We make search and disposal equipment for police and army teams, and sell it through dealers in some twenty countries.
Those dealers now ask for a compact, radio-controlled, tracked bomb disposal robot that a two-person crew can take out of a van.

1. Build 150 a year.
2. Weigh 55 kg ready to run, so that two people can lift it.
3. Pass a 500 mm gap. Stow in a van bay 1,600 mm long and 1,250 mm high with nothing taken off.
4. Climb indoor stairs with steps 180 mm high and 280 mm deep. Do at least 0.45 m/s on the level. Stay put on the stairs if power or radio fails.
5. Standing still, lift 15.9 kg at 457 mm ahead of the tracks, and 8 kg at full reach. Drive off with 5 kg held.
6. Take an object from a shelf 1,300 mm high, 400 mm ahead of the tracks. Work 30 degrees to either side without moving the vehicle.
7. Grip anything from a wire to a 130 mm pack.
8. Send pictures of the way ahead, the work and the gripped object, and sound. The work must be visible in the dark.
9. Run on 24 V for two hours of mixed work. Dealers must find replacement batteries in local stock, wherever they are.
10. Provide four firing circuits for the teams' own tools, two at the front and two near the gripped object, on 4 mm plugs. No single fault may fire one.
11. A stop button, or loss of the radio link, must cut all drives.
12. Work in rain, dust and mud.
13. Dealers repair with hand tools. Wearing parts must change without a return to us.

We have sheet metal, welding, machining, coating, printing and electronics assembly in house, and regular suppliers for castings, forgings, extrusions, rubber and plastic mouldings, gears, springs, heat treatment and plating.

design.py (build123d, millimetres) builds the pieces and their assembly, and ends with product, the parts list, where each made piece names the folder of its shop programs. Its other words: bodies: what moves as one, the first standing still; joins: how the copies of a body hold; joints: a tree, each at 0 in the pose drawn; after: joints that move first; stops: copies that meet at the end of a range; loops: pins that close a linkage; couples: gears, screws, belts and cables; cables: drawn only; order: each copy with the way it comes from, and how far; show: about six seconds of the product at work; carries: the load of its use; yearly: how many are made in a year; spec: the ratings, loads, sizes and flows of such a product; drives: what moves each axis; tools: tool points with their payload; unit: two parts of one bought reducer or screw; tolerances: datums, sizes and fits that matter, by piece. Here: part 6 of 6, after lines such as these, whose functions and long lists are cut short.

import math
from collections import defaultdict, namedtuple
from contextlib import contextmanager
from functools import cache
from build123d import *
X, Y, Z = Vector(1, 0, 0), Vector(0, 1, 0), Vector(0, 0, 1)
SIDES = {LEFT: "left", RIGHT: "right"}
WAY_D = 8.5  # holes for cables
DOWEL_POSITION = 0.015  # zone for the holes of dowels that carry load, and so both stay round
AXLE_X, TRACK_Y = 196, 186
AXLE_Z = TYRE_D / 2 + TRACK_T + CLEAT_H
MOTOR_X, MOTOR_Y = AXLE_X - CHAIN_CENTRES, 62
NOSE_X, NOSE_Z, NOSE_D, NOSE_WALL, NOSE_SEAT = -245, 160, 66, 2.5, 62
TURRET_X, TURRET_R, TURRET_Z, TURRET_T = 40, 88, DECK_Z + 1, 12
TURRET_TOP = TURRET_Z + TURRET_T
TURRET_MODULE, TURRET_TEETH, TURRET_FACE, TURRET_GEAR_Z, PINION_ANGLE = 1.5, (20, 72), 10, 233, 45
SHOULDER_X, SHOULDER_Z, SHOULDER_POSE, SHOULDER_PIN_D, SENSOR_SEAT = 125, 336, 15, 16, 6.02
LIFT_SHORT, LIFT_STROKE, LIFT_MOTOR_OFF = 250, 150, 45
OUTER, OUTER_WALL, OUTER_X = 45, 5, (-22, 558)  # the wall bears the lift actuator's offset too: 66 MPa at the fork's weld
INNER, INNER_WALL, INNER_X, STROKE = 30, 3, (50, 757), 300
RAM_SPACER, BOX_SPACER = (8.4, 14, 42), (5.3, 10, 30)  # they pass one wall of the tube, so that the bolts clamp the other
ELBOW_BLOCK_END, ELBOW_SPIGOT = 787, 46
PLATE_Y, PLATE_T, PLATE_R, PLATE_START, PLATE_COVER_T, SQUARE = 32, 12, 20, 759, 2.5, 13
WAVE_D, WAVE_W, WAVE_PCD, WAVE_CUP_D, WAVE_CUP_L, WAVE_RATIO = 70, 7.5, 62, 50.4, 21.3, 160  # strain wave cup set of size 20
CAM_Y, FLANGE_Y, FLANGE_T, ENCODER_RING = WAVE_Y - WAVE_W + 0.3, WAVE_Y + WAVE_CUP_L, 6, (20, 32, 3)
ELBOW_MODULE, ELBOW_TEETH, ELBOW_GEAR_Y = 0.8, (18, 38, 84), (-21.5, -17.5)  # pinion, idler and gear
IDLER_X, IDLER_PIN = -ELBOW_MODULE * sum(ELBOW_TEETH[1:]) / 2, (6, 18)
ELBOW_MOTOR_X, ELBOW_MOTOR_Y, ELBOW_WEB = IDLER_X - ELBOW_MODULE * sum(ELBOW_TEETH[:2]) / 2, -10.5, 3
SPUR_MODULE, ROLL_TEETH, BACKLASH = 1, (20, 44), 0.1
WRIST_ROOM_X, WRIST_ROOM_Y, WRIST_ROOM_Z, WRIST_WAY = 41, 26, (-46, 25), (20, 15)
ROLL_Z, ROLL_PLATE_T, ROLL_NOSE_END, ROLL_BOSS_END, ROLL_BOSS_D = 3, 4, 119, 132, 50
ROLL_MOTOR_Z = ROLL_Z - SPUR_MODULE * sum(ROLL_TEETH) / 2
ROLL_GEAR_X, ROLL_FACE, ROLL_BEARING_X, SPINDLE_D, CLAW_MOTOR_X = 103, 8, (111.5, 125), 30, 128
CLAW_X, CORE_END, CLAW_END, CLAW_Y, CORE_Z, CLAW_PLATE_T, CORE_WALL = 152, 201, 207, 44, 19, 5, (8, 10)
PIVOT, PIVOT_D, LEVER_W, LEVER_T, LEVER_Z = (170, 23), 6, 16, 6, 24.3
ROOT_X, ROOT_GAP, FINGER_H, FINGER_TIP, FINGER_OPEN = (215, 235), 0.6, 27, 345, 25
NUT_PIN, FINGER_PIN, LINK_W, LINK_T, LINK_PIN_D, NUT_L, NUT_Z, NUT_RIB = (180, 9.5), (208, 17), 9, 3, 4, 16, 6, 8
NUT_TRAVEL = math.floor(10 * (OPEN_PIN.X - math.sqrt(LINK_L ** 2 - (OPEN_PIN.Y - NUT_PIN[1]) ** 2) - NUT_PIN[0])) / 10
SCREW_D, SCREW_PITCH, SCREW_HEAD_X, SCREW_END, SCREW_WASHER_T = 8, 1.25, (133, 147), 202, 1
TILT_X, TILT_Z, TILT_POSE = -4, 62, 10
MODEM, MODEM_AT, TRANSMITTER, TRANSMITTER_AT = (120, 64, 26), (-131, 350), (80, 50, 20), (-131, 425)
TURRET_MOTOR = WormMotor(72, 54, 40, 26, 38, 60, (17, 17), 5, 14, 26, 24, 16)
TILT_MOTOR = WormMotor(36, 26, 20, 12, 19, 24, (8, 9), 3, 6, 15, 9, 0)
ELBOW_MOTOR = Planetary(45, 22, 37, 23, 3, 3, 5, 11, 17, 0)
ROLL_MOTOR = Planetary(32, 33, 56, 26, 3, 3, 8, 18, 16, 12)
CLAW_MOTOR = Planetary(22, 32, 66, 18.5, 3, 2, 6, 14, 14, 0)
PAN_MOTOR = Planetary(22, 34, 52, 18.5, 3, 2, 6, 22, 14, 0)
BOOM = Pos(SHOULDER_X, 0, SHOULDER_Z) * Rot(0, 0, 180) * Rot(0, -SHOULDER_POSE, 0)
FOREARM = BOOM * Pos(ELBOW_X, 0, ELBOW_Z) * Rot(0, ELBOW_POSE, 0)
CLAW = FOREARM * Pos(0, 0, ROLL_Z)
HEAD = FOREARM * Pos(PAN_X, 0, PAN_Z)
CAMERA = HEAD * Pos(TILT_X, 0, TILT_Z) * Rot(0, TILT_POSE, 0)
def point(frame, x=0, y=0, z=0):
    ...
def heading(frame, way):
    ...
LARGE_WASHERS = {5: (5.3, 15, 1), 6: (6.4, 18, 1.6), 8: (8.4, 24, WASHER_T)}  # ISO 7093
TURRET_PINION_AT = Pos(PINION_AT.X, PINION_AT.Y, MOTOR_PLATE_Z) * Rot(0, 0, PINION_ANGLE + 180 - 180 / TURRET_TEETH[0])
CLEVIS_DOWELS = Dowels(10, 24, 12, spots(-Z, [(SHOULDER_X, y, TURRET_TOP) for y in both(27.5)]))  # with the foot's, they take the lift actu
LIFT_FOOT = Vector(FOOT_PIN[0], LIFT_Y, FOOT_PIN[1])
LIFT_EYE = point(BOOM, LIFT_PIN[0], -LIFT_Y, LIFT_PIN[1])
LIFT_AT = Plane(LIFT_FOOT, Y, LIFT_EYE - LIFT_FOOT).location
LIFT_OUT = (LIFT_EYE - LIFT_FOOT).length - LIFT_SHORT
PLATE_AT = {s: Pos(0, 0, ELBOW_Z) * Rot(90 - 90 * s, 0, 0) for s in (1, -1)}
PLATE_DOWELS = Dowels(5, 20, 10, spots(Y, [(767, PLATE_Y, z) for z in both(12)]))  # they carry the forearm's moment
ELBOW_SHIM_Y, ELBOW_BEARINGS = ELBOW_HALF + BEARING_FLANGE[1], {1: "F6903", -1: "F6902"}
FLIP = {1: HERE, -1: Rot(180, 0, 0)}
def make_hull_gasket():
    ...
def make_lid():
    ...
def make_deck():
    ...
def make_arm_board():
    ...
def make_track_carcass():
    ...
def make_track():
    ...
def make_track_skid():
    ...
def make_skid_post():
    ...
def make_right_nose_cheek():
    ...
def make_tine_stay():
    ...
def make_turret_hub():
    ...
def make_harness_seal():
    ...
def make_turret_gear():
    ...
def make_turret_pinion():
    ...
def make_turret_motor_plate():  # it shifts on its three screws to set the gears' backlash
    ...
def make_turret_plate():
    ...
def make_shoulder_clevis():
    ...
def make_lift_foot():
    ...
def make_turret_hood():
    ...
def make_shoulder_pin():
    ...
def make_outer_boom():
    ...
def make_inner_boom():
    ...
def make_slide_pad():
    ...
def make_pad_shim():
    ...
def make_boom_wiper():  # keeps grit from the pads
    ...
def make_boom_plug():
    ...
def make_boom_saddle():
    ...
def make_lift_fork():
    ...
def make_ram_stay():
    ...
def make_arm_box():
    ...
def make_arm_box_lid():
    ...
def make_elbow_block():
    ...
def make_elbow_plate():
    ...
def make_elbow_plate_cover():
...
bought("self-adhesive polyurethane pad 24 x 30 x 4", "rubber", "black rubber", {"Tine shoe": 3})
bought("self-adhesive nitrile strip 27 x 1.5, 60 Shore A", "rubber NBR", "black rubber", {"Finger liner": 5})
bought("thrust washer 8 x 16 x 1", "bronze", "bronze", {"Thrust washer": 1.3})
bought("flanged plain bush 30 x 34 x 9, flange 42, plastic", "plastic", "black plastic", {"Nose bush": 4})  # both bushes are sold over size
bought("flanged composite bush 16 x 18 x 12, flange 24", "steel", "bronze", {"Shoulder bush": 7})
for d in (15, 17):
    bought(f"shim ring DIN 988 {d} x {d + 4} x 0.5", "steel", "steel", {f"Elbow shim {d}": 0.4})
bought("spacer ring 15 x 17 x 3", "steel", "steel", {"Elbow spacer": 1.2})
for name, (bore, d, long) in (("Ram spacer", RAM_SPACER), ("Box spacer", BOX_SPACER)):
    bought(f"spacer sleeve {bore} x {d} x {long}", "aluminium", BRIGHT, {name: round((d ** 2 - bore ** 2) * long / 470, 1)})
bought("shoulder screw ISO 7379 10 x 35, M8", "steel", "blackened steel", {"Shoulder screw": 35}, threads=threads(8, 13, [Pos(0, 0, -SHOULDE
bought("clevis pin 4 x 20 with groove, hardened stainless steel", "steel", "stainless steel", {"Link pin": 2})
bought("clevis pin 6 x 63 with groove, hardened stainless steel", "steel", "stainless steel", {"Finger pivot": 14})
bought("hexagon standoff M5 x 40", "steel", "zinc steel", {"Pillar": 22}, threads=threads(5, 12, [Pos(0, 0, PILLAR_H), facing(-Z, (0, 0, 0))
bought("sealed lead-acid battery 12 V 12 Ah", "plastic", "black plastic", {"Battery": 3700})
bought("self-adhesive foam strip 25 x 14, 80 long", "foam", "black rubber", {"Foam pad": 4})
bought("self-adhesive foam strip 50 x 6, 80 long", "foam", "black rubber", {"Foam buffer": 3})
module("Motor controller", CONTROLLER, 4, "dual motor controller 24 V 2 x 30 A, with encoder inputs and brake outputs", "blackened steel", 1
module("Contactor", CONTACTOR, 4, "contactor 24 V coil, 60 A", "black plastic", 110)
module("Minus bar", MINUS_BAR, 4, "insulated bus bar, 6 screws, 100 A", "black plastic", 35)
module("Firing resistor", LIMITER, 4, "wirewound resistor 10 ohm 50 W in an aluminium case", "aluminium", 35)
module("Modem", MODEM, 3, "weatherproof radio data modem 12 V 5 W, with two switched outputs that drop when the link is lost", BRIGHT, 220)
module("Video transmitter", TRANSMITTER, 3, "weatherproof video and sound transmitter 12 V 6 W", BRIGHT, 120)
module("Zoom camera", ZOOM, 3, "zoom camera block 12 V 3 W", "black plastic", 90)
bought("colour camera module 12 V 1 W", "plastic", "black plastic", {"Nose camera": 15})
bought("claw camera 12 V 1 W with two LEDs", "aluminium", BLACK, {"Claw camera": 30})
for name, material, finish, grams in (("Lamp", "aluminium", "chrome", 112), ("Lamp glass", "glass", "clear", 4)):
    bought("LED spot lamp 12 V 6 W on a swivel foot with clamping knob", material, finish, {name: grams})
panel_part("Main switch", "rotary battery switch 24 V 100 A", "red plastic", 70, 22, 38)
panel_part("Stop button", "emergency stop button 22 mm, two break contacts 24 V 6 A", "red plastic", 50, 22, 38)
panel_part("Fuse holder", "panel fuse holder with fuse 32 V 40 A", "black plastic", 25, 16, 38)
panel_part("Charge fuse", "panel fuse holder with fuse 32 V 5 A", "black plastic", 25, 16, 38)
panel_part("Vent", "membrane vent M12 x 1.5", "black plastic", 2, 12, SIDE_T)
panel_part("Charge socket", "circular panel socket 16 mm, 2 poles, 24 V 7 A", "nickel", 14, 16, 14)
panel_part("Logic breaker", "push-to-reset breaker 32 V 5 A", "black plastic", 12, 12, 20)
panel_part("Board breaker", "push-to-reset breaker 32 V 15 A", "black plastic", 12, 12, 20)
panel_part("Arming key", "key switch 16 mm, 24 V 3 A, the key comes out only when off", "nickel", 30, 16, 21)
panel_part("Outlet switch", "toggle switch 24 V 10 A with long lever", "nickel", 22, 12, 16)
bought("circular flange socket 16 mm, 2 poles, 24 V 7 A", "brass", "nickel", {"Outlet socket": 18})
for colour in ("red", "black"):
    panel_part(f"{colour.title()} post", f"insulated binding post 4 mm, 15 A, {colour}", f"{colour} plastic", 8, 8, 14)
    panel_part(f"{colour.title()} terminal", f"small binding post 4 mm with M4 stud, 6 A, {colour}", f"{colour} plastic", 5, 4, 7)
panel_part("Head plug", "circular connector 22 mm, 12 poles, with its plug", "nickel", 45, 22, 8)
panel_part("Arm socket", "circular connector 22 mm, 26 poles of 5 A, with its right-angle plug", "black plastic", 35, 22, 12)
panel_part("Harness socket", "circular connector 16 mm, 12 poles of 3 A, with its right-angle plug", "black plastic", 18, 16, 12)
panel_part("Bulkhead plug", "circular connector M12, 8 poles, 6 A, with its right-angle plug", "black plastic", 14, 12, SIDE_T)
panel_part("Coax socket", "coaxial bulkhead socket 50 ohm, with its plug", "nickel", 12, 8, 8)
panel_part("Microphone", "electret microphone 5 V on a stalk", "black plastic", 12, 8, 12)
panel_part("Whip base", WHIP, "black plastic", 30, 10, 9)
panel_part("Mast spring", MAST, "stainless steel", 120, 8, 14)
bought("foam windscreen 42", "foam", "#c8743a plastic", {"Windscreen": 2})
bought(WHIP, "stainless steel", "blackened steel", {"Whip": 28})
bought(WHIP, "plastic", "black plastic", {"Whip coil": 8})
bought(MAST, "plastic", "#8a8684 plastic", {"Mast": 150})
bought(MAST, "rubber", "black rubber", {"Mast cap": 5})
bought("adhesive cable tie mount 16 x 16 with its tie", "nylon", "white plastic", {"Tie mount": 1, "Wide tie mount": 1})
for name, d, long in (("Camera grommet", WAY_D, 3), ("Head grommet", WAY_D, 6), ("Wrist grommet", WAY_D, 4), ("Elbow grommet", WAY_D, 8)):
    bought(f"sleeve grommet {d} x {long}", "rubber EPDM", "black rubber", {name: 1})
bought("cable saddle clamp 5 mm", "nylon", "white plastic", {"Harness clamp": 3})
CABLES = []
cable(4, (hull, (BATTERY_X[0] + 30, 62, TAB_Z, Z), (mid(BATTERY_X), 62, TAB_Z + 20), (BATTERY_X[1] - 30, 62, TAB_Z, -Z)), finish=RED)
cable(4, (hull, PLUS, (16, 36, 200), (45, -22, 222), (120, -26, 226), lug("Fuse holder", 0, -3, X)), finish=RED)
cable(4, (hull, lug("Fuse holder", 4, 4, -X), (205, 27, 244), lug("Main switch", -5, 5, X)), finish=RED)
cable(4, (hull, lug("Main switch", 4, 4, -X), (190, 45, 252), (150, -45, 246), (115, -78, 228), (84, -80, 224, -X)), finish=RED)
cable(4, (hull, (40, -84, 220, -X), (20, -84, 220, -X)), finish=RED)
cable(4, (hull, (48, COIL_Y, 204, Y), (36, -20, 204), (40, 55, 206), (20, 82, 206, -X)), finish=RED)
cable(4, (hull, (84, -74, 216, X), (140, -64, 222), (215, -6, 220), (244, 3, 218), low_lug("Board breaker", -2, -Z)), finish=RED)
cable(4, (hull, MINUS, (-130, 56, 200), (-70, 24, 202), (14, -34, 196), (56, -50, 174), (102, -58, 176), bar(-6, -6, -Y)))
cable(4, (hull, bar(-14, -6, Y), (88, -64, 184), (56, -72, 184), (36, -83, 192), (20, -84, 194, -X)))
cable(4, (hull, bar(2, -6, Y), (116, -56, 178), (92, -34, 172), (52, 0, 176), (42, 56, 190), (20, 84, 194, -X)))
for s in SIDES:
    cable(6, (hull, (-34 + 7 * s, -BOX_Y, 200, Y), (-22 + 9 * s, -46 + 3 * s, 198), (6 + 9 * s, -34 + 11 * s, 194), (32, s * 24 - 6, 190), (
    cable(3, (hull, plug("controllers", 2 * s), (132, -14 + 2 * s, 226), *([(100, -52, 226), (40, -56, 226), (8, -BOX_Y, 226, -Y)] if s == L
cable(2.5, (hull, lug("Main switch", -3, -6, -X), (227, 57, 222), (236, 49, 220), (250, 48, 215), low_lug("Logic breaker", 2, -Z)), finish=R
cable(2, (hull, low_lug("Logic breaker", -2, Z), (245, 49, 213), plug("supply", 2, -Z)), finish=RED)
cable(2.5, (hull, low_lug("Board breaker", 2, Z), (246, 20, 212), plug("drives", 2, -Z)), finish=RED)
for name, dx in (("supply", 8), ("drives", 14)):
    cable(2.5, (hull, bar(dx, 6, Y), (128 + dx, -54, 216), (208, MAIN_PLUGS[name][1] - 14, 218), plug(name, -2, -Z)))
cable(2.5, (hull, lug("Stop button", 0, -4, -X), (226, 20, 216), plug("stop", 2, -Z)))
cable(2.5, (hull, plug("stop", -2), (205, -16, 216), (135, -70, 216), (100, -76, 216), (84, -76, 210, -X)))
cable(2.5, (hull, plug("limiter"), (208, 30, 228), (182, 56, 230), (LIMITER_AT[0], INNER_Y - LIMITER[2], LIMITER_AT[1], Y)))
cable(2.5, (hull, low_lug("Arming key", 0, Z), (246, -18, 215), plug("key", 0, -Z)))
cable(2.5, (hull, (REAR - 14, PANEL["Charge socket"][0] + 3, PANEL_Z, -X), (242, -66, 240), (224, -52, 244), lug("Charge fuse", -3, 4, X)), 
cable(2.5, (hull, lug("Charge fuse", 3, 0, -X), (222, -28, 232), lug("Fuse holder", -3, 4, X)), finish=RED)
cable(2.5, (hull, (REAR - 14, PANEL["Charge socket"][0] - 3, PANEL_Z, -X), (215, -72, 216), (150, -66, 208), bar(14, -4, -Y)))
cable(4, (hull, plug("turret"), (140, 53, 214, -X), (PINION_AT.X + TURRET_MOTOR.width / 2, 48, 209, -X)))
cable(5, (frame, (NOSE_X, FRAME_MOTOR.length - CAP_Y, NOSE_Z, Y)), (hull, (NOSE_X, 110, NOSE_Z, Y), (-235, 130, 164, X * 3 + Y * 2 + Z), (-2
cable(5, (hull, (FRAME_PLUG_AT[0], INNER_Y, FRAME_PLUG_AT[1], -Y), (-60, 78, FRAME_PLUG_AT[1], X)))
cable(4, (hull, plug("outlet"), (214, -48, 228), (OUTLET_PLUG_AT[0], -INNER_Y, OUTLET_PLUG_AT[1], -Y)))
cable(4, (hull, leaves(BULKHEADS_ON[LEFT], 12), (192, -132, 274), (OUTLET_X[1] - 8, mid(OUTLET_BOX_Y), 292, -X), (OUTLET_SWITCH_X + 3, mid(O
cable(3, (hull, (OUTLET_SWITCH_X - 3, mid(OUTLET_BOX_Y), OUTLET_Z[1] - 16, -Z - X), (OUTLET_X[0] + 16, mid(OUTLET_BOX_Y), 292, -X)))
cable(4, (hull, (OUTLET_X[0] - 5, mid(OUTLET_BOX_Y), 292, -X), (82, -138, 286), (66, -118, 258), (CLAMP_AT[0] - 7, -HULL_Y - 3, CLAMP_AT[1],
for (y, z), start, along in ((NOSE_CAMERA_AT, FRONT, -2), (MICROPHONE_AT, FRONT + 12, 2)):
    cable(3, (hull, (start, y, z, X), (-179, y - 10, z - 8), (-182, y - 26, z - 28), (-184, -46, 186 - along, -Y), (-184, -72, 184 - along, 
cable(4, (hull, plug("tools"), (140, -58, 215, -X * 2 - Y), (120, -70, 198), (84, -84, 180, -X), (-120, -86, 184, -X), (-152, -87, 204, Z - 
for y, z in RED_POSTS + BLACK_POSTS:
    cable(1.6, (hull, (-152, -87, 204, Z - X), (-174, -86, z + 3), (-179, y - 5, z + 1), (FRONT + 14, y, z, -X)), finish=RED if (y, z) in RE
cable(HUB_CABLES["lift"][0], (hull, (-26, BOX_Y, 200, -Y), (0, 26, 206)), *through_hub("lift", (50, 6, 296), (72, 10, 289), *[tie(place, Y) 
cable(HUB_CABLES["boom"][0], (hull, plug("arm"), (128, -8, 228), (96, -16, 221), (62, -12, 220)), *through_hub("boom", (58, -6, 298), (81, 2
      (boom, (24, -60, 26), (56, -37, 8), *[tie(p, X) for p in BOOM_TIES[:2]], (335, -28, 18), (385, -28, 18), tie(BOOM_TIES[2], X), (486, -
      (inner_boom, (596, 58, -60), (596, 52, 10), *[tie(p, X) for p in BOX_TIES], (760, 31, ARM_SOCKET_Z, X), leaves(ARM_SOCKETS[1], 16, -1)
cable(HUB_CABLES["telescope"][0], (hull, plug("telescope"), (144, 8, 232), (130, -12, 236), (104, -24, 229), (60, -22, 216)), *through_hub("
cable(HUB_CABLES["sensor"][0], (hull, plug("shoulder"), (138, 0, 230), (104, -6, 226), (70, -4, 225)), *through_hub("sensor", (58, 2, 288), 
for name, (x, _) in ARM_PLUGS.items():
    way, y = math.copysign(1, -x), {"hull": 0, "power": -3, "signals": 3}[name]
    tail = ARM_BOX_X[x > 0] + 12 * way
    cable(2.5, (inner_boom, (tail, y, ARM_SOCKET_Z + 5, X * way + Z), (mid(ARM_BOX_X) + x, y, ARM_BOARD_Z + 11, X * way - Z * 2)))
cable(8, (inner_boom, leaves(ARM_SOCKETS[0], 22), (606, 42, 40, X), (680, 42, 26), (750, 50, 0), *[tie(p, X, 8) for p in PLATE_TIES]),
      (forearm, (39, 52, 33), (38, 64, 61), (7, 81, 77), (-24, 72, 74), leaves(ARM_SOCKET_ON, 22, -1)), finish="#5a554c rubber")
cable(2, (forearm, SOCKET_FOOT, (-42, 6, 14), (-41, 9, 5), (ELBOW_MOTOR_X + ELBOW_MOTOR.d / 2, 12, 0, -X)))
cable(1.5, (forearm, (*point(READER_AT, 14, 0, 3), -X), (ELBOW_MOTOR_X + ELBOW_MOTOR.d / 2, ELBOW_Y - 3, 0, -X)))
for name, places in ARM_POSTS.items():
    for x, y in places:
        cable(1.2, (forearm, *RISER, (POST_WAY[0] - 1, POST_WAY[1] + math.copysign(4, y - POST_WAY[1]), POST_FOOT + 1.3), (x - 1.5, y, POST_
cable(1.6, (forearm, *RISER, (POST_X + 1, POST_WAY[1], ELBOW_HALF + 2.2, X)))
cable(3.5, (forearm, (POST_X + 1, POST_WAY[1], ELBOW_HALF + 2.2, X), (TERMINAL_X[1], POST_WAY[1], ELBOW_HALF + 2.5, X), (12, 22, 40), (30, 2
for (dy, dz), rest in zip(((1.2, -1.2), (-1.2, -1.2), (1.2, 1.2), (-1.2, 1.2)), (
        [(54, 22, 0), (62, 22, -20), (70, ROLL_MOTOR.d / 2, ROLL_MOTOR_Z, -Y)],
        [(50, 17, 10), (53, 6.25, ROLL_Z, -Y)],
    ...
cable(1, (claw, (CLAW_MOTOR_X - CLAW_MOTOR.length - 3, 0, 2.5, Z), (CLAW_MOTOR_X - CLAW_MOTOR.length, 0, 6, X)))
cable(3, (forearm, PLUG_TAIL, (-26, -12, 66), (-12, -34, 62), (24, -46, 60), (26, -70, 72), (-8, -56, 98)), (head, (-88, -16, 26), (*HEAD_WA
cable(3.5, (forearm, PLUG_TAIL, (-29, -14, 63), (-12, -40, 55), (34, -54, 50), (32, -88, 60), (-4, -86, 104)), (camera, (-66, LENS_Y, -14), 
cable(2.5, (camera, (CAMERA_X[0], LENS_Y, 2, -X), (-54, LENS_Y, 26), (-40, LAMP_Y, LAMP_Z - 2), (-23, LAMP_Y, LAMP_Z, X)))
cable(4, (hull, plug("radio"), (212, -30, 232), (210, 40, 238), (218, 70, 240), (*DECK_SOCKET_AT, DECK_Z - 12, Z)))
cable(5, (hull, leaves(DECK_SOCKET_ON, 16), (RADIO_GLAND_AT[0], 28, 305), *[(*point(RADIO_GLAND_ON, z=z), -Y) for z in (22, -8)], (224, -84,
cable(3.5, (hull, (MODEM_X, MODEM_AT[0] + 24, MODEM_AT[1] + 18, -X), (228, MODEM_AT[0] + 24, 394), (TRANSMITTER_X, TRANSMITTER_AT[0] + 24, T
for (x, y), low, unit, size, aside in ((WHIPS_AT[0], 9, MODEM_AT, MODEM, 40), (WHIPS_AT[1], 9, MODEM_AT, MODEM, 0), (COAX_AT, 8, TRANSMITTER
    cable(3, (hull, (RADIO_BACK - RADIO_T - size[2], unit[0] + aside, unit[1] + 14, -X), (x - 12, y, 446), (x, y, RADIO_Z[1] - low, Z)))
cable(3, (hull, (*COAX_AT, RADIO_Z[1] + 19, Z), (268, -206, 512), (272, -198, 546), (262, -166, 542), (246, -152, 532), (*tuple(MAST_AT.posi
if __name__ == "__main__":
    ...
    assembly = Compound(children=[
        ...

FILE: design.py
        *[at * piece for piece in [make_tine_shoe()] for at in AT["Tine shoe"]],  # Tine shoe
        *[at * piece for piece in [make_ring(6.4, 12, 0.5)] for at in AT["Wave washer M6"]],  # Wave washer M6
        *[at * piece for piece in [make_wing_nut()] for at in AT["Wing nut M6"]],  # Wing nut M6
        AT["Lever screw M6x35"][0] * make_screw("Lever", 6, 35),  # Lever screw M6x35-1
        AT["Tine stay"][0] * make_tine_stay(),  # Tine stay-1
        AT["Set screw M5x8"][0] * make_screw("Set", 5, 8),  # Set screw M5x8-1
        AT["Right nose cheek"][0] * make_right_nose_cheek(),  # Right nose cheek-1
        AT["Hull gasket"][0] * make_hull_gasket(),  # Hull gasket-1
        AT["Deck"][0] * make_deck(),  # Deck-1
        *[at * piece for piece in [make_angle_plug(16, 12)] for at in AT["Harness socket"]],  # Harness socket
        AT["Slewing ring"][0] * make_slewing_ring(True),  # Slewing ring-1
        AT["Slewing ring inner"][0] * make_slewing_ring(False),  # Slewing ring inner-1
        *[at * piece for piece in [make_pillar()] for at in AT["Pillar"]],  # Pillar
        *[at * piece for piece in [make_screw("Sunk", 5, 16)] for at in AT["Sunk screw M5x16"]],  # Sunk screw M5x16
        AT["Turret hub"][0] * make_turret_hub(),  # Turret hub-1
        AT["Turret seal"][0] * make_turret_seal(),  # Turret seal-1
        AT["Harness seal"][0] * make_harness_seal(),  # Harness seal-1
        AT["Turret plate"][0] * make_turret_plate(),  # Turret plate-1
        AT["Shoulder clevis"][0] * make_shoulder_clevis(),  # Shoulder clevis-1
        *[at * piece for piece in [make_dowel(10, 24)] for at in AT["Dowel 10x24"]],  # Dowel 10x24
        *[at * piece for piece in [make_screw("Sunk", 8, 25)] for at in AT["Sunk screw M8x25"]],  # Sunk screw M8x25
        *[at * piece for piece in [make_bush(SHOULDER_PIN_D, SHOULDER_PIN_D + 2, 24, 1, 11)] for at in AT["Shoulder bush"]],  # Shoulder bush
        *[at * piece for piece in [make_screw("Sunk", 5, 30)] for at in AT["Sunk screw M5x30"]],  # Sunk screw M5x30
        AT["Lift foot"][0] * make_lift_foot(),  # Lift foot-1
        AT["Turret gear"][0] * make_turret_gear(),  # Turret gear-1
        *[at * piece for piece in [make_screw("Cap", 5, 20)] for at in AT["Cap screw M5x20"]],  # Cap screw M5x20
        AT["Turret motor plate"][0] * make_turret_motor_plate(),  # Turret motor plate-1
        AT["Turret motor"][0] * make_worm_motor(TURRET_MOTOR),  # Turret motor-1
        AT["Turret motor shaft"][0] * make_motor_shaft(TURRET_MOTOR),  # Turret motor shaft-1
        AT["Turret pinion"][0] * make_turret_pinion(),  # Turret pinion-1
        AT["Set screw M4x6"][0] * make_screw("Set", 4, 6),  # Set screw M4x6-1
        AT["Turret hood"][0] * make_turret_hood(),  # Turret hood-1
        *[at * piece for piece in [make_screw("Cap", 4, 12)] for at in AT["Cap screw M4x12"]],  # Cap screw M4x12
        *[at * piece for piece in [make_tie_mount(6)] for at in AT["Tie mount"]],  # Tie mount
        *[at * piece for piece in [make_screw("Sunk", 4, 16)] for at in AT["Sunk screw M4x16"]],  # Sunk screw M4x16
        *[at * piece for piece in [make_skid_post()] for at in AT["Skid post"]],  # Skid post
        *[at * piece for piece in [make_track_skid()] for at in AT["Track skid"]],  # Track skid
        *[at * piece for piece in [make_ring(*LARGE_WASHERS[8])] for at in AT["Large washer M8"]],  # Large washer M8
        *[at * piece for piece in [make_screw("Cap", 8, 100)] for at in AT["Cap screw M8x100"]],  # Cap screw M8x100
        *[at * piece for piece in [make_key(5, 22)] for at in AT["Key 5x22"]],  # Key 5x22
        *[at * piece for piece in [make_wheel_rim()] for at in AT["Wheel rim"]],  # Wheel rim
        *[at * piece for piece in [make_tyre()] for at in AT["Tyre"]],  # Tyre
        *[at * piece for piece in [make_screw("Hex", 8, 16)] for at in AT["Hex screw M8x16"]],  # Hex screw M8x16
        *[at * piece for piece in [make_track_carcass()] for at in AT["Track carcass"]],  # Track carcass
        *[at * piece for piece in [make_track()] for at in AT["Track"]],  # Track
        AT["Lid"][0] * make_lid(),  # Lid-1
        AT["Outer boom"][0] * make_outer_boom(),  # Outer boom-1
        AT["Boom saddle"][0] * make_boom_saddle(),  # Boom saddle-1
        AT["Lift fork"][0] * make_lift_fork(),  # Lift fork-1
        AT["Ram stay"][0] * make_ram_stay(),  # Ram stay-1
        *[at * piece for piece in [make_slide_pad()] for at in AT["Slide pad"]],  # Slide pad
        *[at * piece for piece in [make_pad_shim()] for at in AT["Pad shim"]],  # Pad shim
        AT["Inner boom"][0] * make_inner_boom(),  # Inner boom-1
        AT["Boom wiper"][0] * make_boom_wiper(),  # Boom wiper-1
        AT["Boom plug"][0] * make_boom_plug(),  # Boom plug-1
        AT["Ram spacer"][0] * make_ring(*RAM_SPACER),  # Ram spacer-1
        AT["Telescope actuator"][0] * make_telescope_actuator(),  # Telescope actuator-1
        AT["Telescope motor"][0] * make_telescope_motor(),  # Telescope motor-1
        AT["Telescope rod"][0] * make_telescope_rod(),  # Telescope rod-1
        *[at * piece for piece in [make_screw("Cap", 5, 45)] for at in AT["Cap screw M5x45"]],  # Cap screw M5x45
        AT["Cap screw M8x75"][0] * make_screw("Cap", 8, 75),  # Cap screw M8x75-1
        *[at * piece for piece in [make_lock_nut(8)] for at in AT["Lock nut M8"]],  # Lock nut M8
        AT["Elbow block"][0] * make_elbow_block(),  # Elbow block-1
        *[at * piece for piece in [make_screw("Cap", 6, 40)] for at in AT["Cap screw M6x40"]],  # Cap screw M6x40
        *[at * piece for piece in [make_lock_nut(6)] for at in AT["Lock nut M6"]],  # Lock nut M6
        AT["Arm box"][0] * make_arm_box(),  # Arm box-1
        *[at * piece for piece in [make_ring(*BOX_SPACER)] for at in AT["Box spacer"]],  # Box spacer
        *[at * piece for piece in [make_screw("Button", 5, 55)] for at in AT["Button screw M5x55"]],  # Button screw M5x55
        *[at * piece for piece in [make_angle_plug(22, 12)] for at in AT["Arm socket"]],  # Arm socket
        AT["Arm board"][0] * make_arm_board(),  # Arm board-1
        AT["Arm box lid"][0] * make_arm_box_lid(),  # Arm box lid-1
        *[at * piece for piece in [make_elbow_plate()] for at in AT["Elbow plate"]],  # Elbow plate
        *[at * piece for piece in [make_dowel(5, 20)] for at in AT["Dowel 5x20"]],  # Dowel 5x20
        *[at * piece for piece in [make_screw("Cap", 6, 16)] for at in AT["Cap screw M6x16"]],  # Cap screw M6x16
        AT["Elbow housing"][0] * make_elbow_housing(),  # Elbow housing-1
        AT["Elbow shaft"][0] * make_elbow_shaft(),  # Elbow shaft-1
        AT["Encoder ring"][0] * make_ring(*ENCODER_RING),  # Encoder ring-1
        AT["Flexspline"][0] * make_flexspline(),  # Flexspline-1
        AT["Flexspline clamp"][0] * make_flexspline_clamp(),  # Flexspline clamp-1
        AT["Circular spline"][0] * make_circular_spline(),  # Circular spline-1
        *[at * piece for piece in [make_screw("Cap", 3, 14)] for at in AT["Cap screw M3x14"]],  # Cap screw M3x14
        AT["Elbow motor"][0] * make_planetary_motor(ELBOW_MOTOR),  # Elbow motor-1
        AT["Elbow motor shaft"][0] * make_motor_shaft(ELBOW_MOTOR),  # Elbow motor shaft-1
        AT["Elbow pinion"][0] * make_elbow_pinion(),  # Elbow pinion-1
        *[at * piece for piece in [make_screw("Set", 3, 4)] for at in AT["Set screw M3x4"]],  # Set screw M3x4
        *[at * piece for piece in [make_screw("Sunk", 3, 8)] for at in AT["Sunk screw M3x8"]],  # Sunk screw M3x8
        AT["Elbow grommet"][0] * make_grommet(WAY_D, 8),  # Elbow grommet-1
        AT["Terminal plate"][0] * make_terminal_plate(),  # Terminal plate-1
        *[at * piece for piece in [make_terminal()] for at in AT["Red terminal"]],  # Red terminal
        *[at * piece for piece in [make_panel_nut(4)] for at in AT["Panel nut M4"]],  # Panel nut M4
        *[at * piece for piece in [make_terminal()] for at in AT["Black terminal"]],  # Black terminal
        *[at * piece for piece in [make_screw("Button", 3, 14)] for at in AT["Button screw M3x14"]],  # Button screw M3x14
        AT["Elbow cover"][0] * make_elbow_cover(),  # Elbow cover-1
        AT["Encoder reader"][0] * make_encoder_reader(),  # Encoder reader-1
        *[at * piece for piece in [make_screw("Sunk", 3, 10)] for at in AT["Sunk screw M3x10"]],  # Sunk screw M3x10
        *[at * piece for piece in [make_dowel(4, 12)] for at in AT["Dowel 4x12"]],  # Dowel 4x12
        *[at * piece for piece in [make_screw("Sunk", 3, 12)] for at in AT["Sunk screw M3x12"]],  # Sunk screw M3x12
        AT["Outer ring F6903"][0] * make_outer_ring("F6903"),  # Outer ring F6903-1
        AT["Inner ring F6903"][0] * make_inner_ring("F6903"),  # Inner ring F6903-1
        AT["Elbow shim 17"][0] * make_ring(17.1, 21, PLATE_Y - ELBOW_SHIM_Y),  # Elbow shim 17-1
        AT["Elbow gear"][0] * make_elbow_gear(),  # Elbow gear-1
        AT["Wave generator"][0] * make_wave_generator(),  # Wave generator-1
        *[at * piece for piece in [make_outer_ring("6702")] for at in AT["Outer ring 6702"]],  # Outer ring 6702
        *[at * piece for piece in [make_inner_ring("6702")] for at in AT["Inner ring 6702"]],  # Inner ring 6702
        AT["Elbow spacer"][0] * make_ring(15.1, 17, 3),  # Elbow spacer-1
        AT["Elbow idler"][0] * make_elbow_idler(),  # Elbow idler-1
        AT["Elbow lid"][0] * make_elbow_lid(),  # Elbow lid-1
        AT["Outer ring F6902"][0] * make_outer_ring("F6902"),  # Outer ring F6902-1
        AT["Inner ring F6902"][0] * make_inner_ring("F6902"),  # Inner ring F6902-1
        AT["Elbow shim 15"][0] * make_ring(15.1, 19, PLATE_Y - ELBOW_SHIM_Y),  # Elbow shim 15-1
        AT["Dowel 6x18"][0] * make_dowel(6, 18),  # Dowel 6x18-1
        AT["Plug bracket"][0] * make_plug_bracket(),  # Plug bracket-1
        *[at * piece for piece in [make_screw("Button", 3, 8)] for at in AT["Button screw M3x8"]],  # Button screw M3x8
        AT["Head plug"][0] * make_head_plug(),  # Head plug-1
        AT["Wrist housing"][0] * make_wrist_housing(),  # Wrist housing-1
        *[at * piece for piece in [make_screw("Cap", 5, 10)] for at in AT["Cap screw M5x10"]],  # Cap screw M5x10
        AT["Wrist grommet"][0] * make_grommet(WAY_D, 4),  # Wrist grommet-1
        *[at * piece for piece in [make_grommet(WAY_D, 3)] for at in AT["Camera grommet"]],  # Camera grommet
        AT["Slip ring"][0] * make_slip_ring(),  # Slip ring-1
        AT["Slip ring rotor"][0] * make_rod(5, (WRIST_ROOM_X + 8.1, CLAW_MOTOR_X - CLAW_MOTOR.length)),  # Slip ring rotor-1
        *[at * piece for piece in [make_screw("Button", 3, 5)] for at in AT["Button screw M3x5"]],  # Button screw M3x5
        AT["Roll motor plate"][0] * make_roll_motor_plate(),  # Roll motor plate-1
        AT["Roll motor"][0] * make_planetary_motor(ROLL_MOTOR),  # Roll motor-1
        AT["Roll motor shaft"][0] * make_motor_shaft(ROLL_MOTOR),  # Roll motor shaft-1
        AT["Roll pinion"][0] * make_roll_pinion(),  # Roll pinion-1
        *[at * piece for piece in [make_screw("Set", 4, 4)] for at in AT["Set screw M4x4"]],  # Set screw M4x4
        AT["Roll spindle"][0] * make_roll_spindle(),  # Roll spindle-1
        AT["Claw motor"][0] * make_planetary_motor(CLAW_MOTOR),  # Claw motor-1
        AT["Claw motor shaft"][0] * make_motor_shaft(CLAW_MOTOR),  # Claw motor shaft-1
        AT["Claw screw"][0] * make_claw_screw(),  # Claw screw-1
        *[at * piece for piece in [make_screw("Cap", 2, 6)] for at in AT["Cap screw M2x6"]],  # Cap screw M2x6
        *[at * piece for piece in [make_outer_ring("6806")] for at in AT["Outer ring 6806"]],  # Outer ring 6806
        *[at * piece for piece in [make_inner_ring("6806")] for at in AT["Inner ring 6806"]],  # Inner ring 6806
        AT["Roll nose"][0] * make_roll_nose(),  # Roll nose-1
        *[at * piece for piece in [make_screw("Cap", 4, 25)] for at in AT["Cap screw M4x25"]],  # Cap screw M4x25
        *[at * piece for piece in [make_wrist_cover()] for at in AT["Wrist cover"]],  # Wrist cover
        AT["Claw camera arm"][0] * make_claw_camera_arm(),  # Claw camera arm-1
        *[at * piece for piece in [make_screw("Cap", 3, 8)] for at in AT["Cap screw M3x8"]],  # Cap screw M3x8
        AT["Claw camera"][0] * make_claw_camera(),  # Claw camera-1
        *[at * piece for piece in [make_screw("Cap", 3, 6)] for at in AT["Cap screw M3x6"]],  # Cap screw M3x6
        AT["Claw hub"][0] * make_claw_hub(),  # Claw hub-1
        *[at * piece for piece in [make_screw("Set", 5, 10)] for at in AT["Set screw M5x10"]],  # Set screw M5x10
        AT["Thrust bearing"][0] * make_thrust_bearing(True),  # Thrust bearing-1
        AT["Thrust bearing seat"][0] * make_thrust_bearing(False),  # Thrust bearing seat-1
        AT["Claw core"][0] * make_claw_core(),  # Claw core-1
        *[at * piece for piece in [make_screw("Cap", 4, 16)] for at in AT["Cap screw M4x16"]],  # Cap screw M4x16
        AT["Thrust washer"][0] * make_ring(SCREW_D + 0.2, 16, SCREW_WASHER_T),  # Thrust washer-1
        AT["Claw nut"][0] * make_claw_nut(),  # Claw nut-1
        *[at * piece for piece in [make_finger()] for at in AT["Finger"]],  # Finger
        *[at * piece for piece in [make_finger_liner()] for at in AT["Finger liner"]],  # Finger liner
        *[at * piece for piece in [make_claw_link()] for at in AT["Claw link"]],  # Claw link

        *[at * piece for piece in [make_clevis_pin(LINK_PIN_D, LINK_GRIP)] for at in AT["Link pin"]],  # Link pin
        *[at * piece for piece in [make_e_clip(LINK_PIN_D)] for at in AT["Link pin clip"]],  # Link pin clip
        *[at * piece for piece in [make_claw_plate()] for at in AT["Claw plate"]],  # Claw plate
        *[at * piece for piece in [make_finger_lever()] for at in AT["Finger lever"]],  # Finger lever
        *[at * piece for piece in [make_screw("Fitted", 4, 18)] for at in AT["Fitted screw M4x18"]],  # Fitted screw M4x18
        *[at * piece for piece in [make_clevis_pin(PIVOT_D, PIVOT_GRIP)] for at in AT["Finger pivot"]],  # Finger pivot
        *[at * piece for piece in [make_e_clip(PIVOT_D)] for at in AT["Finger pivot clip"]],  # Finger pivot clip
        AT["Pedestal"][0] * make_pedestal(),  # Pedestal-1
        AT["Dowel 4x45"][0] * make_dowel(4, 45),  # Dowel 4x45-1
        AT["Pan motor"][0] * make_planetary_motor(PAN_MOTOR),  # Pan motor-1
        AT["Pan motor shaft"][0] * make_motor_shaft(PAN_MOTOR),  # Pan motor shaft-1
        AT["Outer ring 6804"][0] * make_outer_ring("6804"),  # Outer ring 6804-1
        AT["Inner ring 6804"][0] * make_inner_ring("6804"),  # Inner ring 6804-1
        AT["Head housing"][0] * make_head_housing(),  # Head housing-1
        AT["Head grommet"][0] * make_grommet(WAY_D, 6),  # Head grommet-1
        AT["Pan hub"][0] * make_pan_hub(),  # Pan hub-1
        *[at * piece for piece in [make_screw("Sunk", 3, 14)] for at in AT["Sunk screw M3x14"]],  # Sunk screw M3x14
        AT["Head plate"][0] * make_head_plate(),  # Head plate-1
        AT["Tilt motor"][0] * make_worm_motor(TILT_MOTOR),  # Tilt motor-1
        AT["Tilt motor shaft"][0] * make_motor_shaft(TILT_MOTOR),  # Tilt motor shaft-1
        AT["Camera shell"][0] * make_camera_shell(),  # Camera shell-1
        AT["Camera back"][0] * make_camera_back(),  # Camera back-1
        AT["Zoom camera"][0] * make_zoom_camera(),  # Zoom camera-1
        AT["Visor"][0] * make_visor(),  # Visor-1
        AT["Lamp"][0] * make_lamp(),  # Lamp-1
        AT["Lamp glass"][0] * make_lamp_glass(),  # Lamp glass-1
        AT["Set screw M4x16"][0] * make_screw("Set", 4, 16),  # Set screw M4x16-1
        AT["Set screw M4x25"][0] * make_screw("Set", 4, 25),  # Set screw M4x25-1
        *[at * piece for piece in [make_elbow_plate_cover()] for at in AT["Elbow plate cover"]],  # Elbow plate cover
        *[at * piece for piece in [make_tie_mount(8)] for at in AT["Wide tie mount"]],  # Wide tie mount
        AT["Shoulder pin"][0] * make_shoulder_pin(),  # Shoulder pin-1
        AT["Angle sensor"][0] * make_angle_sensor(),  # Angle sensor-1
        AT["Angle sensor shaft"][0] * make_rod(6, (-11, 7.9)),  # Angle sensor shaft-1
        AT["Set screw M6x12"][0] * make_screw("Set", 6, 12),  # Set screw M6x12-1
        AT["Lift actuator"][0] * make_lift_actuator(),  # Lift actuator-1
        AT["Lift rod"][0] * make_lift_rod(),  # Lift rod-1
        *[at * piece for piece in [make_shoulder_screw()] for at in AT["Shoulder screw"]],  # Shoulder screw
        AT["Radio box"][0] * make_radio_box(),  # Radio box-1
        *[at * piece for piece in [make_clinch_nut(3)] for at in AT["Clinch nut M3"]],  # Clinch nut M3
        AT["Radio mount"][0] * make_radio_mount(),  # Radio mount-1
        *[at * piece for piece in [make_ring(*LARGE_WASHERS[5])] for at in AT["Large washer M5"]],  # Large washer M5
        AT["Cable gland"][0] * make_cable_gland(),  # Cable gland-1
        *[at * piece for piece in [make_whip_base()] for at in AT["Whip base"]],  # Whip base
        *[at * piece for piece in [make_whip()] for at in AT["Whip"]],  # Whip
        *[at * piece for piece in [make_whip_coil()] for at in AT["Whip coil"]],  # Whip coil
        *[at * piece for piece in [make_panel_nut(10)] for at in AT["Panel nut M10"]],  # Panel nut M10
        AT["Coax socket"][0] * make_coax_socket(),  # Coax socket-1
        *[at * piece for piece in [make_mast_bracket()] for at in AT["Mast bracket"]],  # Mast bracket
        *[at * piece for piece in [make_screw("Button", 4, 12)] for at in AT["Button screw M4x12"]],  # Button screw M4x12
        *[at * piece for piece in [make_lock_nut(4)] for at in AT["Lock nut M4"]],  # Lock nut M4
        AT["Mast spring"][0] * make_mast_spring(),  # Mast spring-1
        AT["Mast"][0] * make_mast(),  # Mast-1
        AT["Mast cap"][0] * make_mast_cap(),  # Mast cap-1
        AT["Button screw M6x16"][0] * make_screw("Button", 6, 16),  # Button screw M6x16-1
        AT["Knob screw M6x16"][0] * make_screw("Knob", 6, 16),  # Knob screw M6x16-1
        AT["Radio lid"][0] * make_radio_lid(),  # Radio lid-1
        AT["Modem"][0] * make_module(MODEM, 3),  # Modem-1
        AT["Video transmitter"][0] * make_module(TRANSMITTER, 3, 9),  # Video transmitter-1
    ])

ALONG_BOOM, ALONG_FOREARM = heading(BOOM, X), heading(FOREARM, X)


def hinge(name, on, moves, at, axis, span=None):
    return {"name": name, "type": "hinge", "on": on, "moves": moves, "at": xyz(at), "axis": xyz(axis), **({"range": list(span)} if span else {})}


def slide(name, on, moves, at, axis, span):
    return {**hinge(name, on, moves, at, axis, span), "type": "slide"}


def drive(joint, motor, rated, peak, speed, moving=" shaft", n=1, brake=False):
    return {"joint": joint, "by": [f"{motor}-{n}", f"{motor}{moving}-{n}" if moving[0] == " " else f"{moving}-{n}"], "rated": rated, "peak": peak, "speed": speed, "brake": brake}


def dowelled(face, d, places, depth):
    """A piece's tolerances: a point on its joint face, and its holes for dowels, which are gauged so far along each place's z."""
    return {"general": "ISO 2768-mK", "datums": [xyz(face)], "features": [{"at": xyz(point(p, z=depth)), "d": d, "position": DOWEL_POSITION} for p in places]}


CLEVIS_FACE, PLATE_FACE = Vector(SHOULDER_X, 0, TURRET_TOP), Vector(ELBOW_BLOCK_END - 7, PLATE_Y, 0)
LIFT_RANGE = (round(-LIFT_OUT, 2), round(LIFT_STROKE - LIFT_OUT, 2))
CLAW_UP, TOOL_POINT, PAYLOAD = heading(CLAW, Z), point(CLAW, 281), 15.9
product = {
    "name": "Tracked bomb disposal robot",
    "yearly": 150,
    "pieces": {name: PIECES[name] for name in AT},
    "bodies": dict(BODIES),
    "joins": JOINS,
    "tolerances": {
        "Turret plate": dowelled(CLEVIS_FACE, CLEVIS_DOWELS.d, CLEVIS_DOWELS.places, 5),
        "Shoulder clevis": dowelled(CLEVIS_FACE, CLEVIS_DOWELS.tight, CLEVIS_DOWELS.places, -5),
        "Elbow plate": dowelled(PLATE_FACE, PLATE_DOWELS.d, PLATE_DOWELS.places, 5),
        "Elbow block": dowelled(point(PLATE_AT[1], *PLATE_FACE), PLATE_DOWELS.tight, [at * p for at in PLATE_AT.values() for p in PLATE_DOWELS.places], -5),
    },
    "joints": [
        *[hinge(f"{side} {end} wheel", "hull", f"{side} {end} wheel", (x, s * TRACK_Y, AXLE_Z), -Y) for s, side in SIDES.items() for end, x in (("rear", AXLE_X), ("front", -AXLE_X))],
        *[hinge(f"{side} motor", "hull", f"{side} motor", (MOTOR_X, s * MOTOR_Y, AXLE_Z), -Y) for s, side in SIDES.items()],
        {**hinge("front frame", "hull", "front frame", (NOSE_X, 0, NOSE_Z), Y, (-20, 70)), "after": {"shoulder": 45}},  # the tines reach a level floor at -10.5; the rest is for stairs
        hinge("turret", "hull", "turret", (TURRET_X, 0, TURRET_Z), Z, (-45, 45)),
        hinge("turret pinion", "hull", "turret pinion", TURRET_PINION_AT.position, Z),
        hinge("shoulder", "turret", "boom", BOOM.position, Y, (-SHOULDER_POSE, 90 - SHOULDER_POSE)),
        hinge("lift foot", "turret", "lift actuator", LIFT_FOOT, Y, (-30, 100)),
        slide("lift", "lift actuator", "lift rod", LIFT_FOOT, heading(LIFT_AT, Z), LIFT_RANGE),
        slide("telescope", "boom", "inner boom", point(BOOM, OUTER_X[1]), ALONG_BOOM, (0, STROKE)),
        {**hinge("elbow", "inner boom", "forearm", FOREARM.position, Y, (-71, 109)), "after": {"pan": 90}},
        hinge("wave generator", "forearm", "wave generator", FOREARM.position, Y),
        hinge("elbow idler", "forearm", "elbow idler", point(FOREARM, IDLER_X), Y),
        hinge("elbow pinion", "forearm", "elbow pinion", point(FOREARM, ELBOW_MOTOR_X), Y),
        hinge("roll", "forearm", "claw", point(CLAW, ROLL_NOSE_END), ALONG_FOREARM),
        hinge("roll pinion", "forearm", "roll pinion", point(FOREARM, ROLL_GEAR_X, 0, ROLL_MOTOR_Z), ALONG_FOREARM),
        slide("claw", "claw", "claw nut", point(CLAW, NUT_PIN[0]), ALONG_FOREARM, (0, NUT_TRAVEL)),
        hinge("claw screw", "claw", "claw screw", point(CLAW, CLAW_X), ALONG_FOREARM),
        *[hinge(f"{side} finger", "claw", f"{side} finger", point(CLAW * FLIP[s], *PIVOT), CLAW_UP * s, (0, FINGER_OPEN)) for s, side in FINGERS.items()],
        *[hinge(f"{side} links", f"{side} finger", f"{side} links", point(CLAW * FLIP[s], *FINGER_PIN), CLAW_UP * s, (-10, 60)) for s, side in FINGERS.items()],
        hinge("pan", "forearm", "head", HEAD.position, CLAW_UP, (-170, 170)),
        hinge("tilt", "head", "camera", CAMERA.position, Y, (TILT_POSE - 80, TILT_POSE + 80)),
    ],
    "stops": [{"joint": joint, "at": at, "between": pair} for joint, span, pair in (
        ("telescope", (0, STROKE), ["Telescope rod-1", "Telescope actuator-1"]), ("lift", LIFT_RANGE, ["Lift rod-1", "Lift actuator-1"]),
        ("claw", [0], ["Finger liner-1", "Finger liner-2"]), ("claw", [NUT_TRAVEL], ["Claw nut-1", "Claw plate-1"])) for at in span],
    "loops": [
        {"between": ["lift rod", "boom"], "at": xyz(LIFT_EYE), "axis": xyz(Y)},
        *[{"between": [f"{side} links", "claw nut"], "at": xyz(point(CLAW * FLIP[s], *NUT_PIN)), "axis": xyz(CLAW_UP)} for s, side in FINGERS.items()],
    ],
    "couples": [
        *[{"follows": f"{side} motor", "drive": f"{side} rear wheel", "between": [f"Motor sprocket-{NUMBER[s]}", f"Axle sprocket-{NUMBER[s]}"], "belt": f"Chain-{NUMBER[s]}"} for s, side in SIDES.items()],
        *[{"follows": f"{side} front wheel", "drive": f"{side} rear wheel", "between": [f"Tyre-{2 * NUMBER[s]}", f"Tyre-{2 * NUMBER[s] - 1}"], "belt": f"Track-{NUMBER[s]}"} for s, side in SIDES.items()],
        {"follows": "turret pinion", "drive": "turret", "ratio": -TURRET_TEETH[1] / TURRET_TEETH[0], "between": ["Turret pinion-1", "Turret gear-1"]},
        {"follows": "wave generator", "drive": "elbow", "ratio": WAVE_RATIO, "between": ["Wave generator-1", "Flexspline-1"], "unit": True},
        {"follows": "elbow idler", "drive": "wave generator", "ratio": -ELBOW_TEETH[2] / ELBOW_TEETH[1], "between": ["Elbow idler-1", "Elbow gear-1"]},
        {"follows": "elbow pinion", "drive": "elbow idler", "ratio": -ELBOW_TEETH[1] / ELBOW_TEETH[0], "between": ["Elbow pinion-1", "Elbow idler-1"]},
        {"follows": "roll pinion", "drive": "roll", "ratio": -ROLL_TEETH[1] / ROLL_TEETH[0], "between": ["Roll pinion-1", "Roll spindle-1"]},
        {"follows": "claw screw", "drive": "claw", "ratio": -360 / SCREW_PITCH, "between": ["Claw screw-1", "Claw nut-1"]},
    ],
    "drives": [  # those without a brake hold by a self-locking worm or screw; the pan holds by its gearhead's drag
        *[drive(f"{side} rear wheel", "Drive motor", 25, 50, 270, n=NUMBER[s], brake=True) for s, side in SIDES.items()],  # 18 N m x 19 / 13 x 0.97; 0.53 m/s
        drive("front frame", "Frame motor", 60, 80, 10, brake=True),
        drive("turret", "Turret motor", 47, 68, 10),  # 14 N m x 3.6 x 0.95, up to the clutch's 20
        drive("shoulder", "Lift actuator", 320, 385, 5, "Lift rod", brake=True),  # 6000 N on the least lever, 53.5; mean speed
        drive("telescope", "Telescope actuator", 1000, 1200, 15, "Telescope rod", brake=True),  # the pads take 490 N at full stroke with 15.9 kg
        drive("elbow", "Elbow motor", 60, 90, 12, brake=True),  # 0.14 N m x 84 / 18 x 0.95 x 160 x 0.62; the set bears 64 N m on average and 120 at peaks
        drive("roll", "Roll motor", 12, 18, 41, brake=True),  # 6 N m x 2.2 x 0.97
        drive("claw", "Claw motor", 2400, 2800, 1.25),
        drive("pan", "Pan motor", 1.5, 2, 30),
        drive("tilt", "Tilt motor", 1, 1.5, 30),
    ],
    # The controller knows every angle and the stroke, and the load by the lift's current: it keeps the turret within 30 degrees when the boom is run out,
    # and while the frame is raised it limits the load by reach and turret angle, from 6 kg with the boom drawn in to 2 kg with it run out level. Above that limit the frame stays down. With a load held and the frame raised it also caps the speed, as the drive brakes stop the vehicle abruptly when the drives are cut.
    "tools": [{"on": "Finger-1", "at": xyz(TOOL_POINT), "payload_kg": PAYLOAD}],
    "carries": [{"on": ["Finger-1", "Finger-2"], "newtons": round(9.81 * PAYLOAD)}],

    # Supply: two 12 V blocks in series, 24 V, through the 40 A fuse and the main switch; all returns meet on the minus bar. The charge socket has a 5 A fuse of its own.
    #   Logic rail, 24 V 3 A, from the main switch through the 5 A breaker: main board, which makes 12 V 2 A (radio, nose camera) and 5 V 0.5 A.
    #   Drive rail, 24 V 40 A, from the contactor, whose coil runs through the stop button, the processor's switch and a relay that the modem's first output holds while there is a link; the main board's share passes the 15 A breaker.
    # Left controller: both drive motors (2 x 10 A) with their brakes and encoders. Right controller: frame motor (3 A) with brake and encoder, lift actuator (6 A) with brake.
    # Main board: turret motor (2 A) with its angle sensor, telescope actuator (2 A) with its potentiometer, shoulder potentiometer, nose camera, microphone, outlet and its switch.
    #   The boom harness (5 A), the outlet (3 A), the two bridges (4 A) and the firing supply (2 A) each have a self-resetting fuse.
    # Firing: two pairs on the nose's red posts, whose black ones are earths, and two pairs on the forearm. A pair stays shorted, and apart from both poles, until its own relay pulls in.
    #   That needs the arming key, the arming relay, which the modem's second output works without the processor, and the processor's command. The arming relay pulls in only through a break contact of each of the four force-guided firing relays, and then holds itself. The firing resistor limits it to 2 A.
    # Boom harness, 12 cores: 24 V and return (two each), RS-485, video and its screen, two firing pairs.
    # Arm board: bridges for the claw motor (1 A, through the slip ring) and the pan and tilt motors (0.3 A), inputs for their two angle sensors,
    #   12 V 1 A for the head and claw cameras and the lamp, and the switch between their videos.
    # Forearm harness, 24 cores on 26 poles: 24 V and return (two each), RS-485, 12 V, 5 V and its return, claw, pan and tilt (two each), two angles, two videos and their screen, two firing pairs.
    #   The drivers in the elbow motor (2 A) and the roll motor (1 A) and the zoom listen on RS-485; those drivers open their own brakes, and the elbow's reads the absolute encoder.
    #   Ten of the cores go on through the head plug.
    "cables": CABLES,
    "order": STEPS[0],
    "show": [
        {"move": {"left rear wheel": 180, "right rear wheel": 180, "pan": 40}, "seconds": 1.2},
        {"move": {"claw": NUT_TRAVEL, "telescope": 200, "shoulder": -10, "elbow": -15, "pan": 0, "tilt": -15, "front frame": -10}, "seconds": 1.4},
        {"move": {"claw": 1}, "seconds": 0.6},
        {"move": {"shoulder": 45, "telescope": 0, "elbow": -40, "roll": 180, "tilt": 10}, "seconds": 1.6},
        {"move": {"turret": 30, "front frame": 45, "left rear wheel": 0, "right rear wheel": 0}, "seconds": 1.2},
    ],
    "spec": {"grams": 55000, "volts": 24, "run_hours": 2, "loads": [{"joint": "front frame", "newton_metres": 80}]},
}
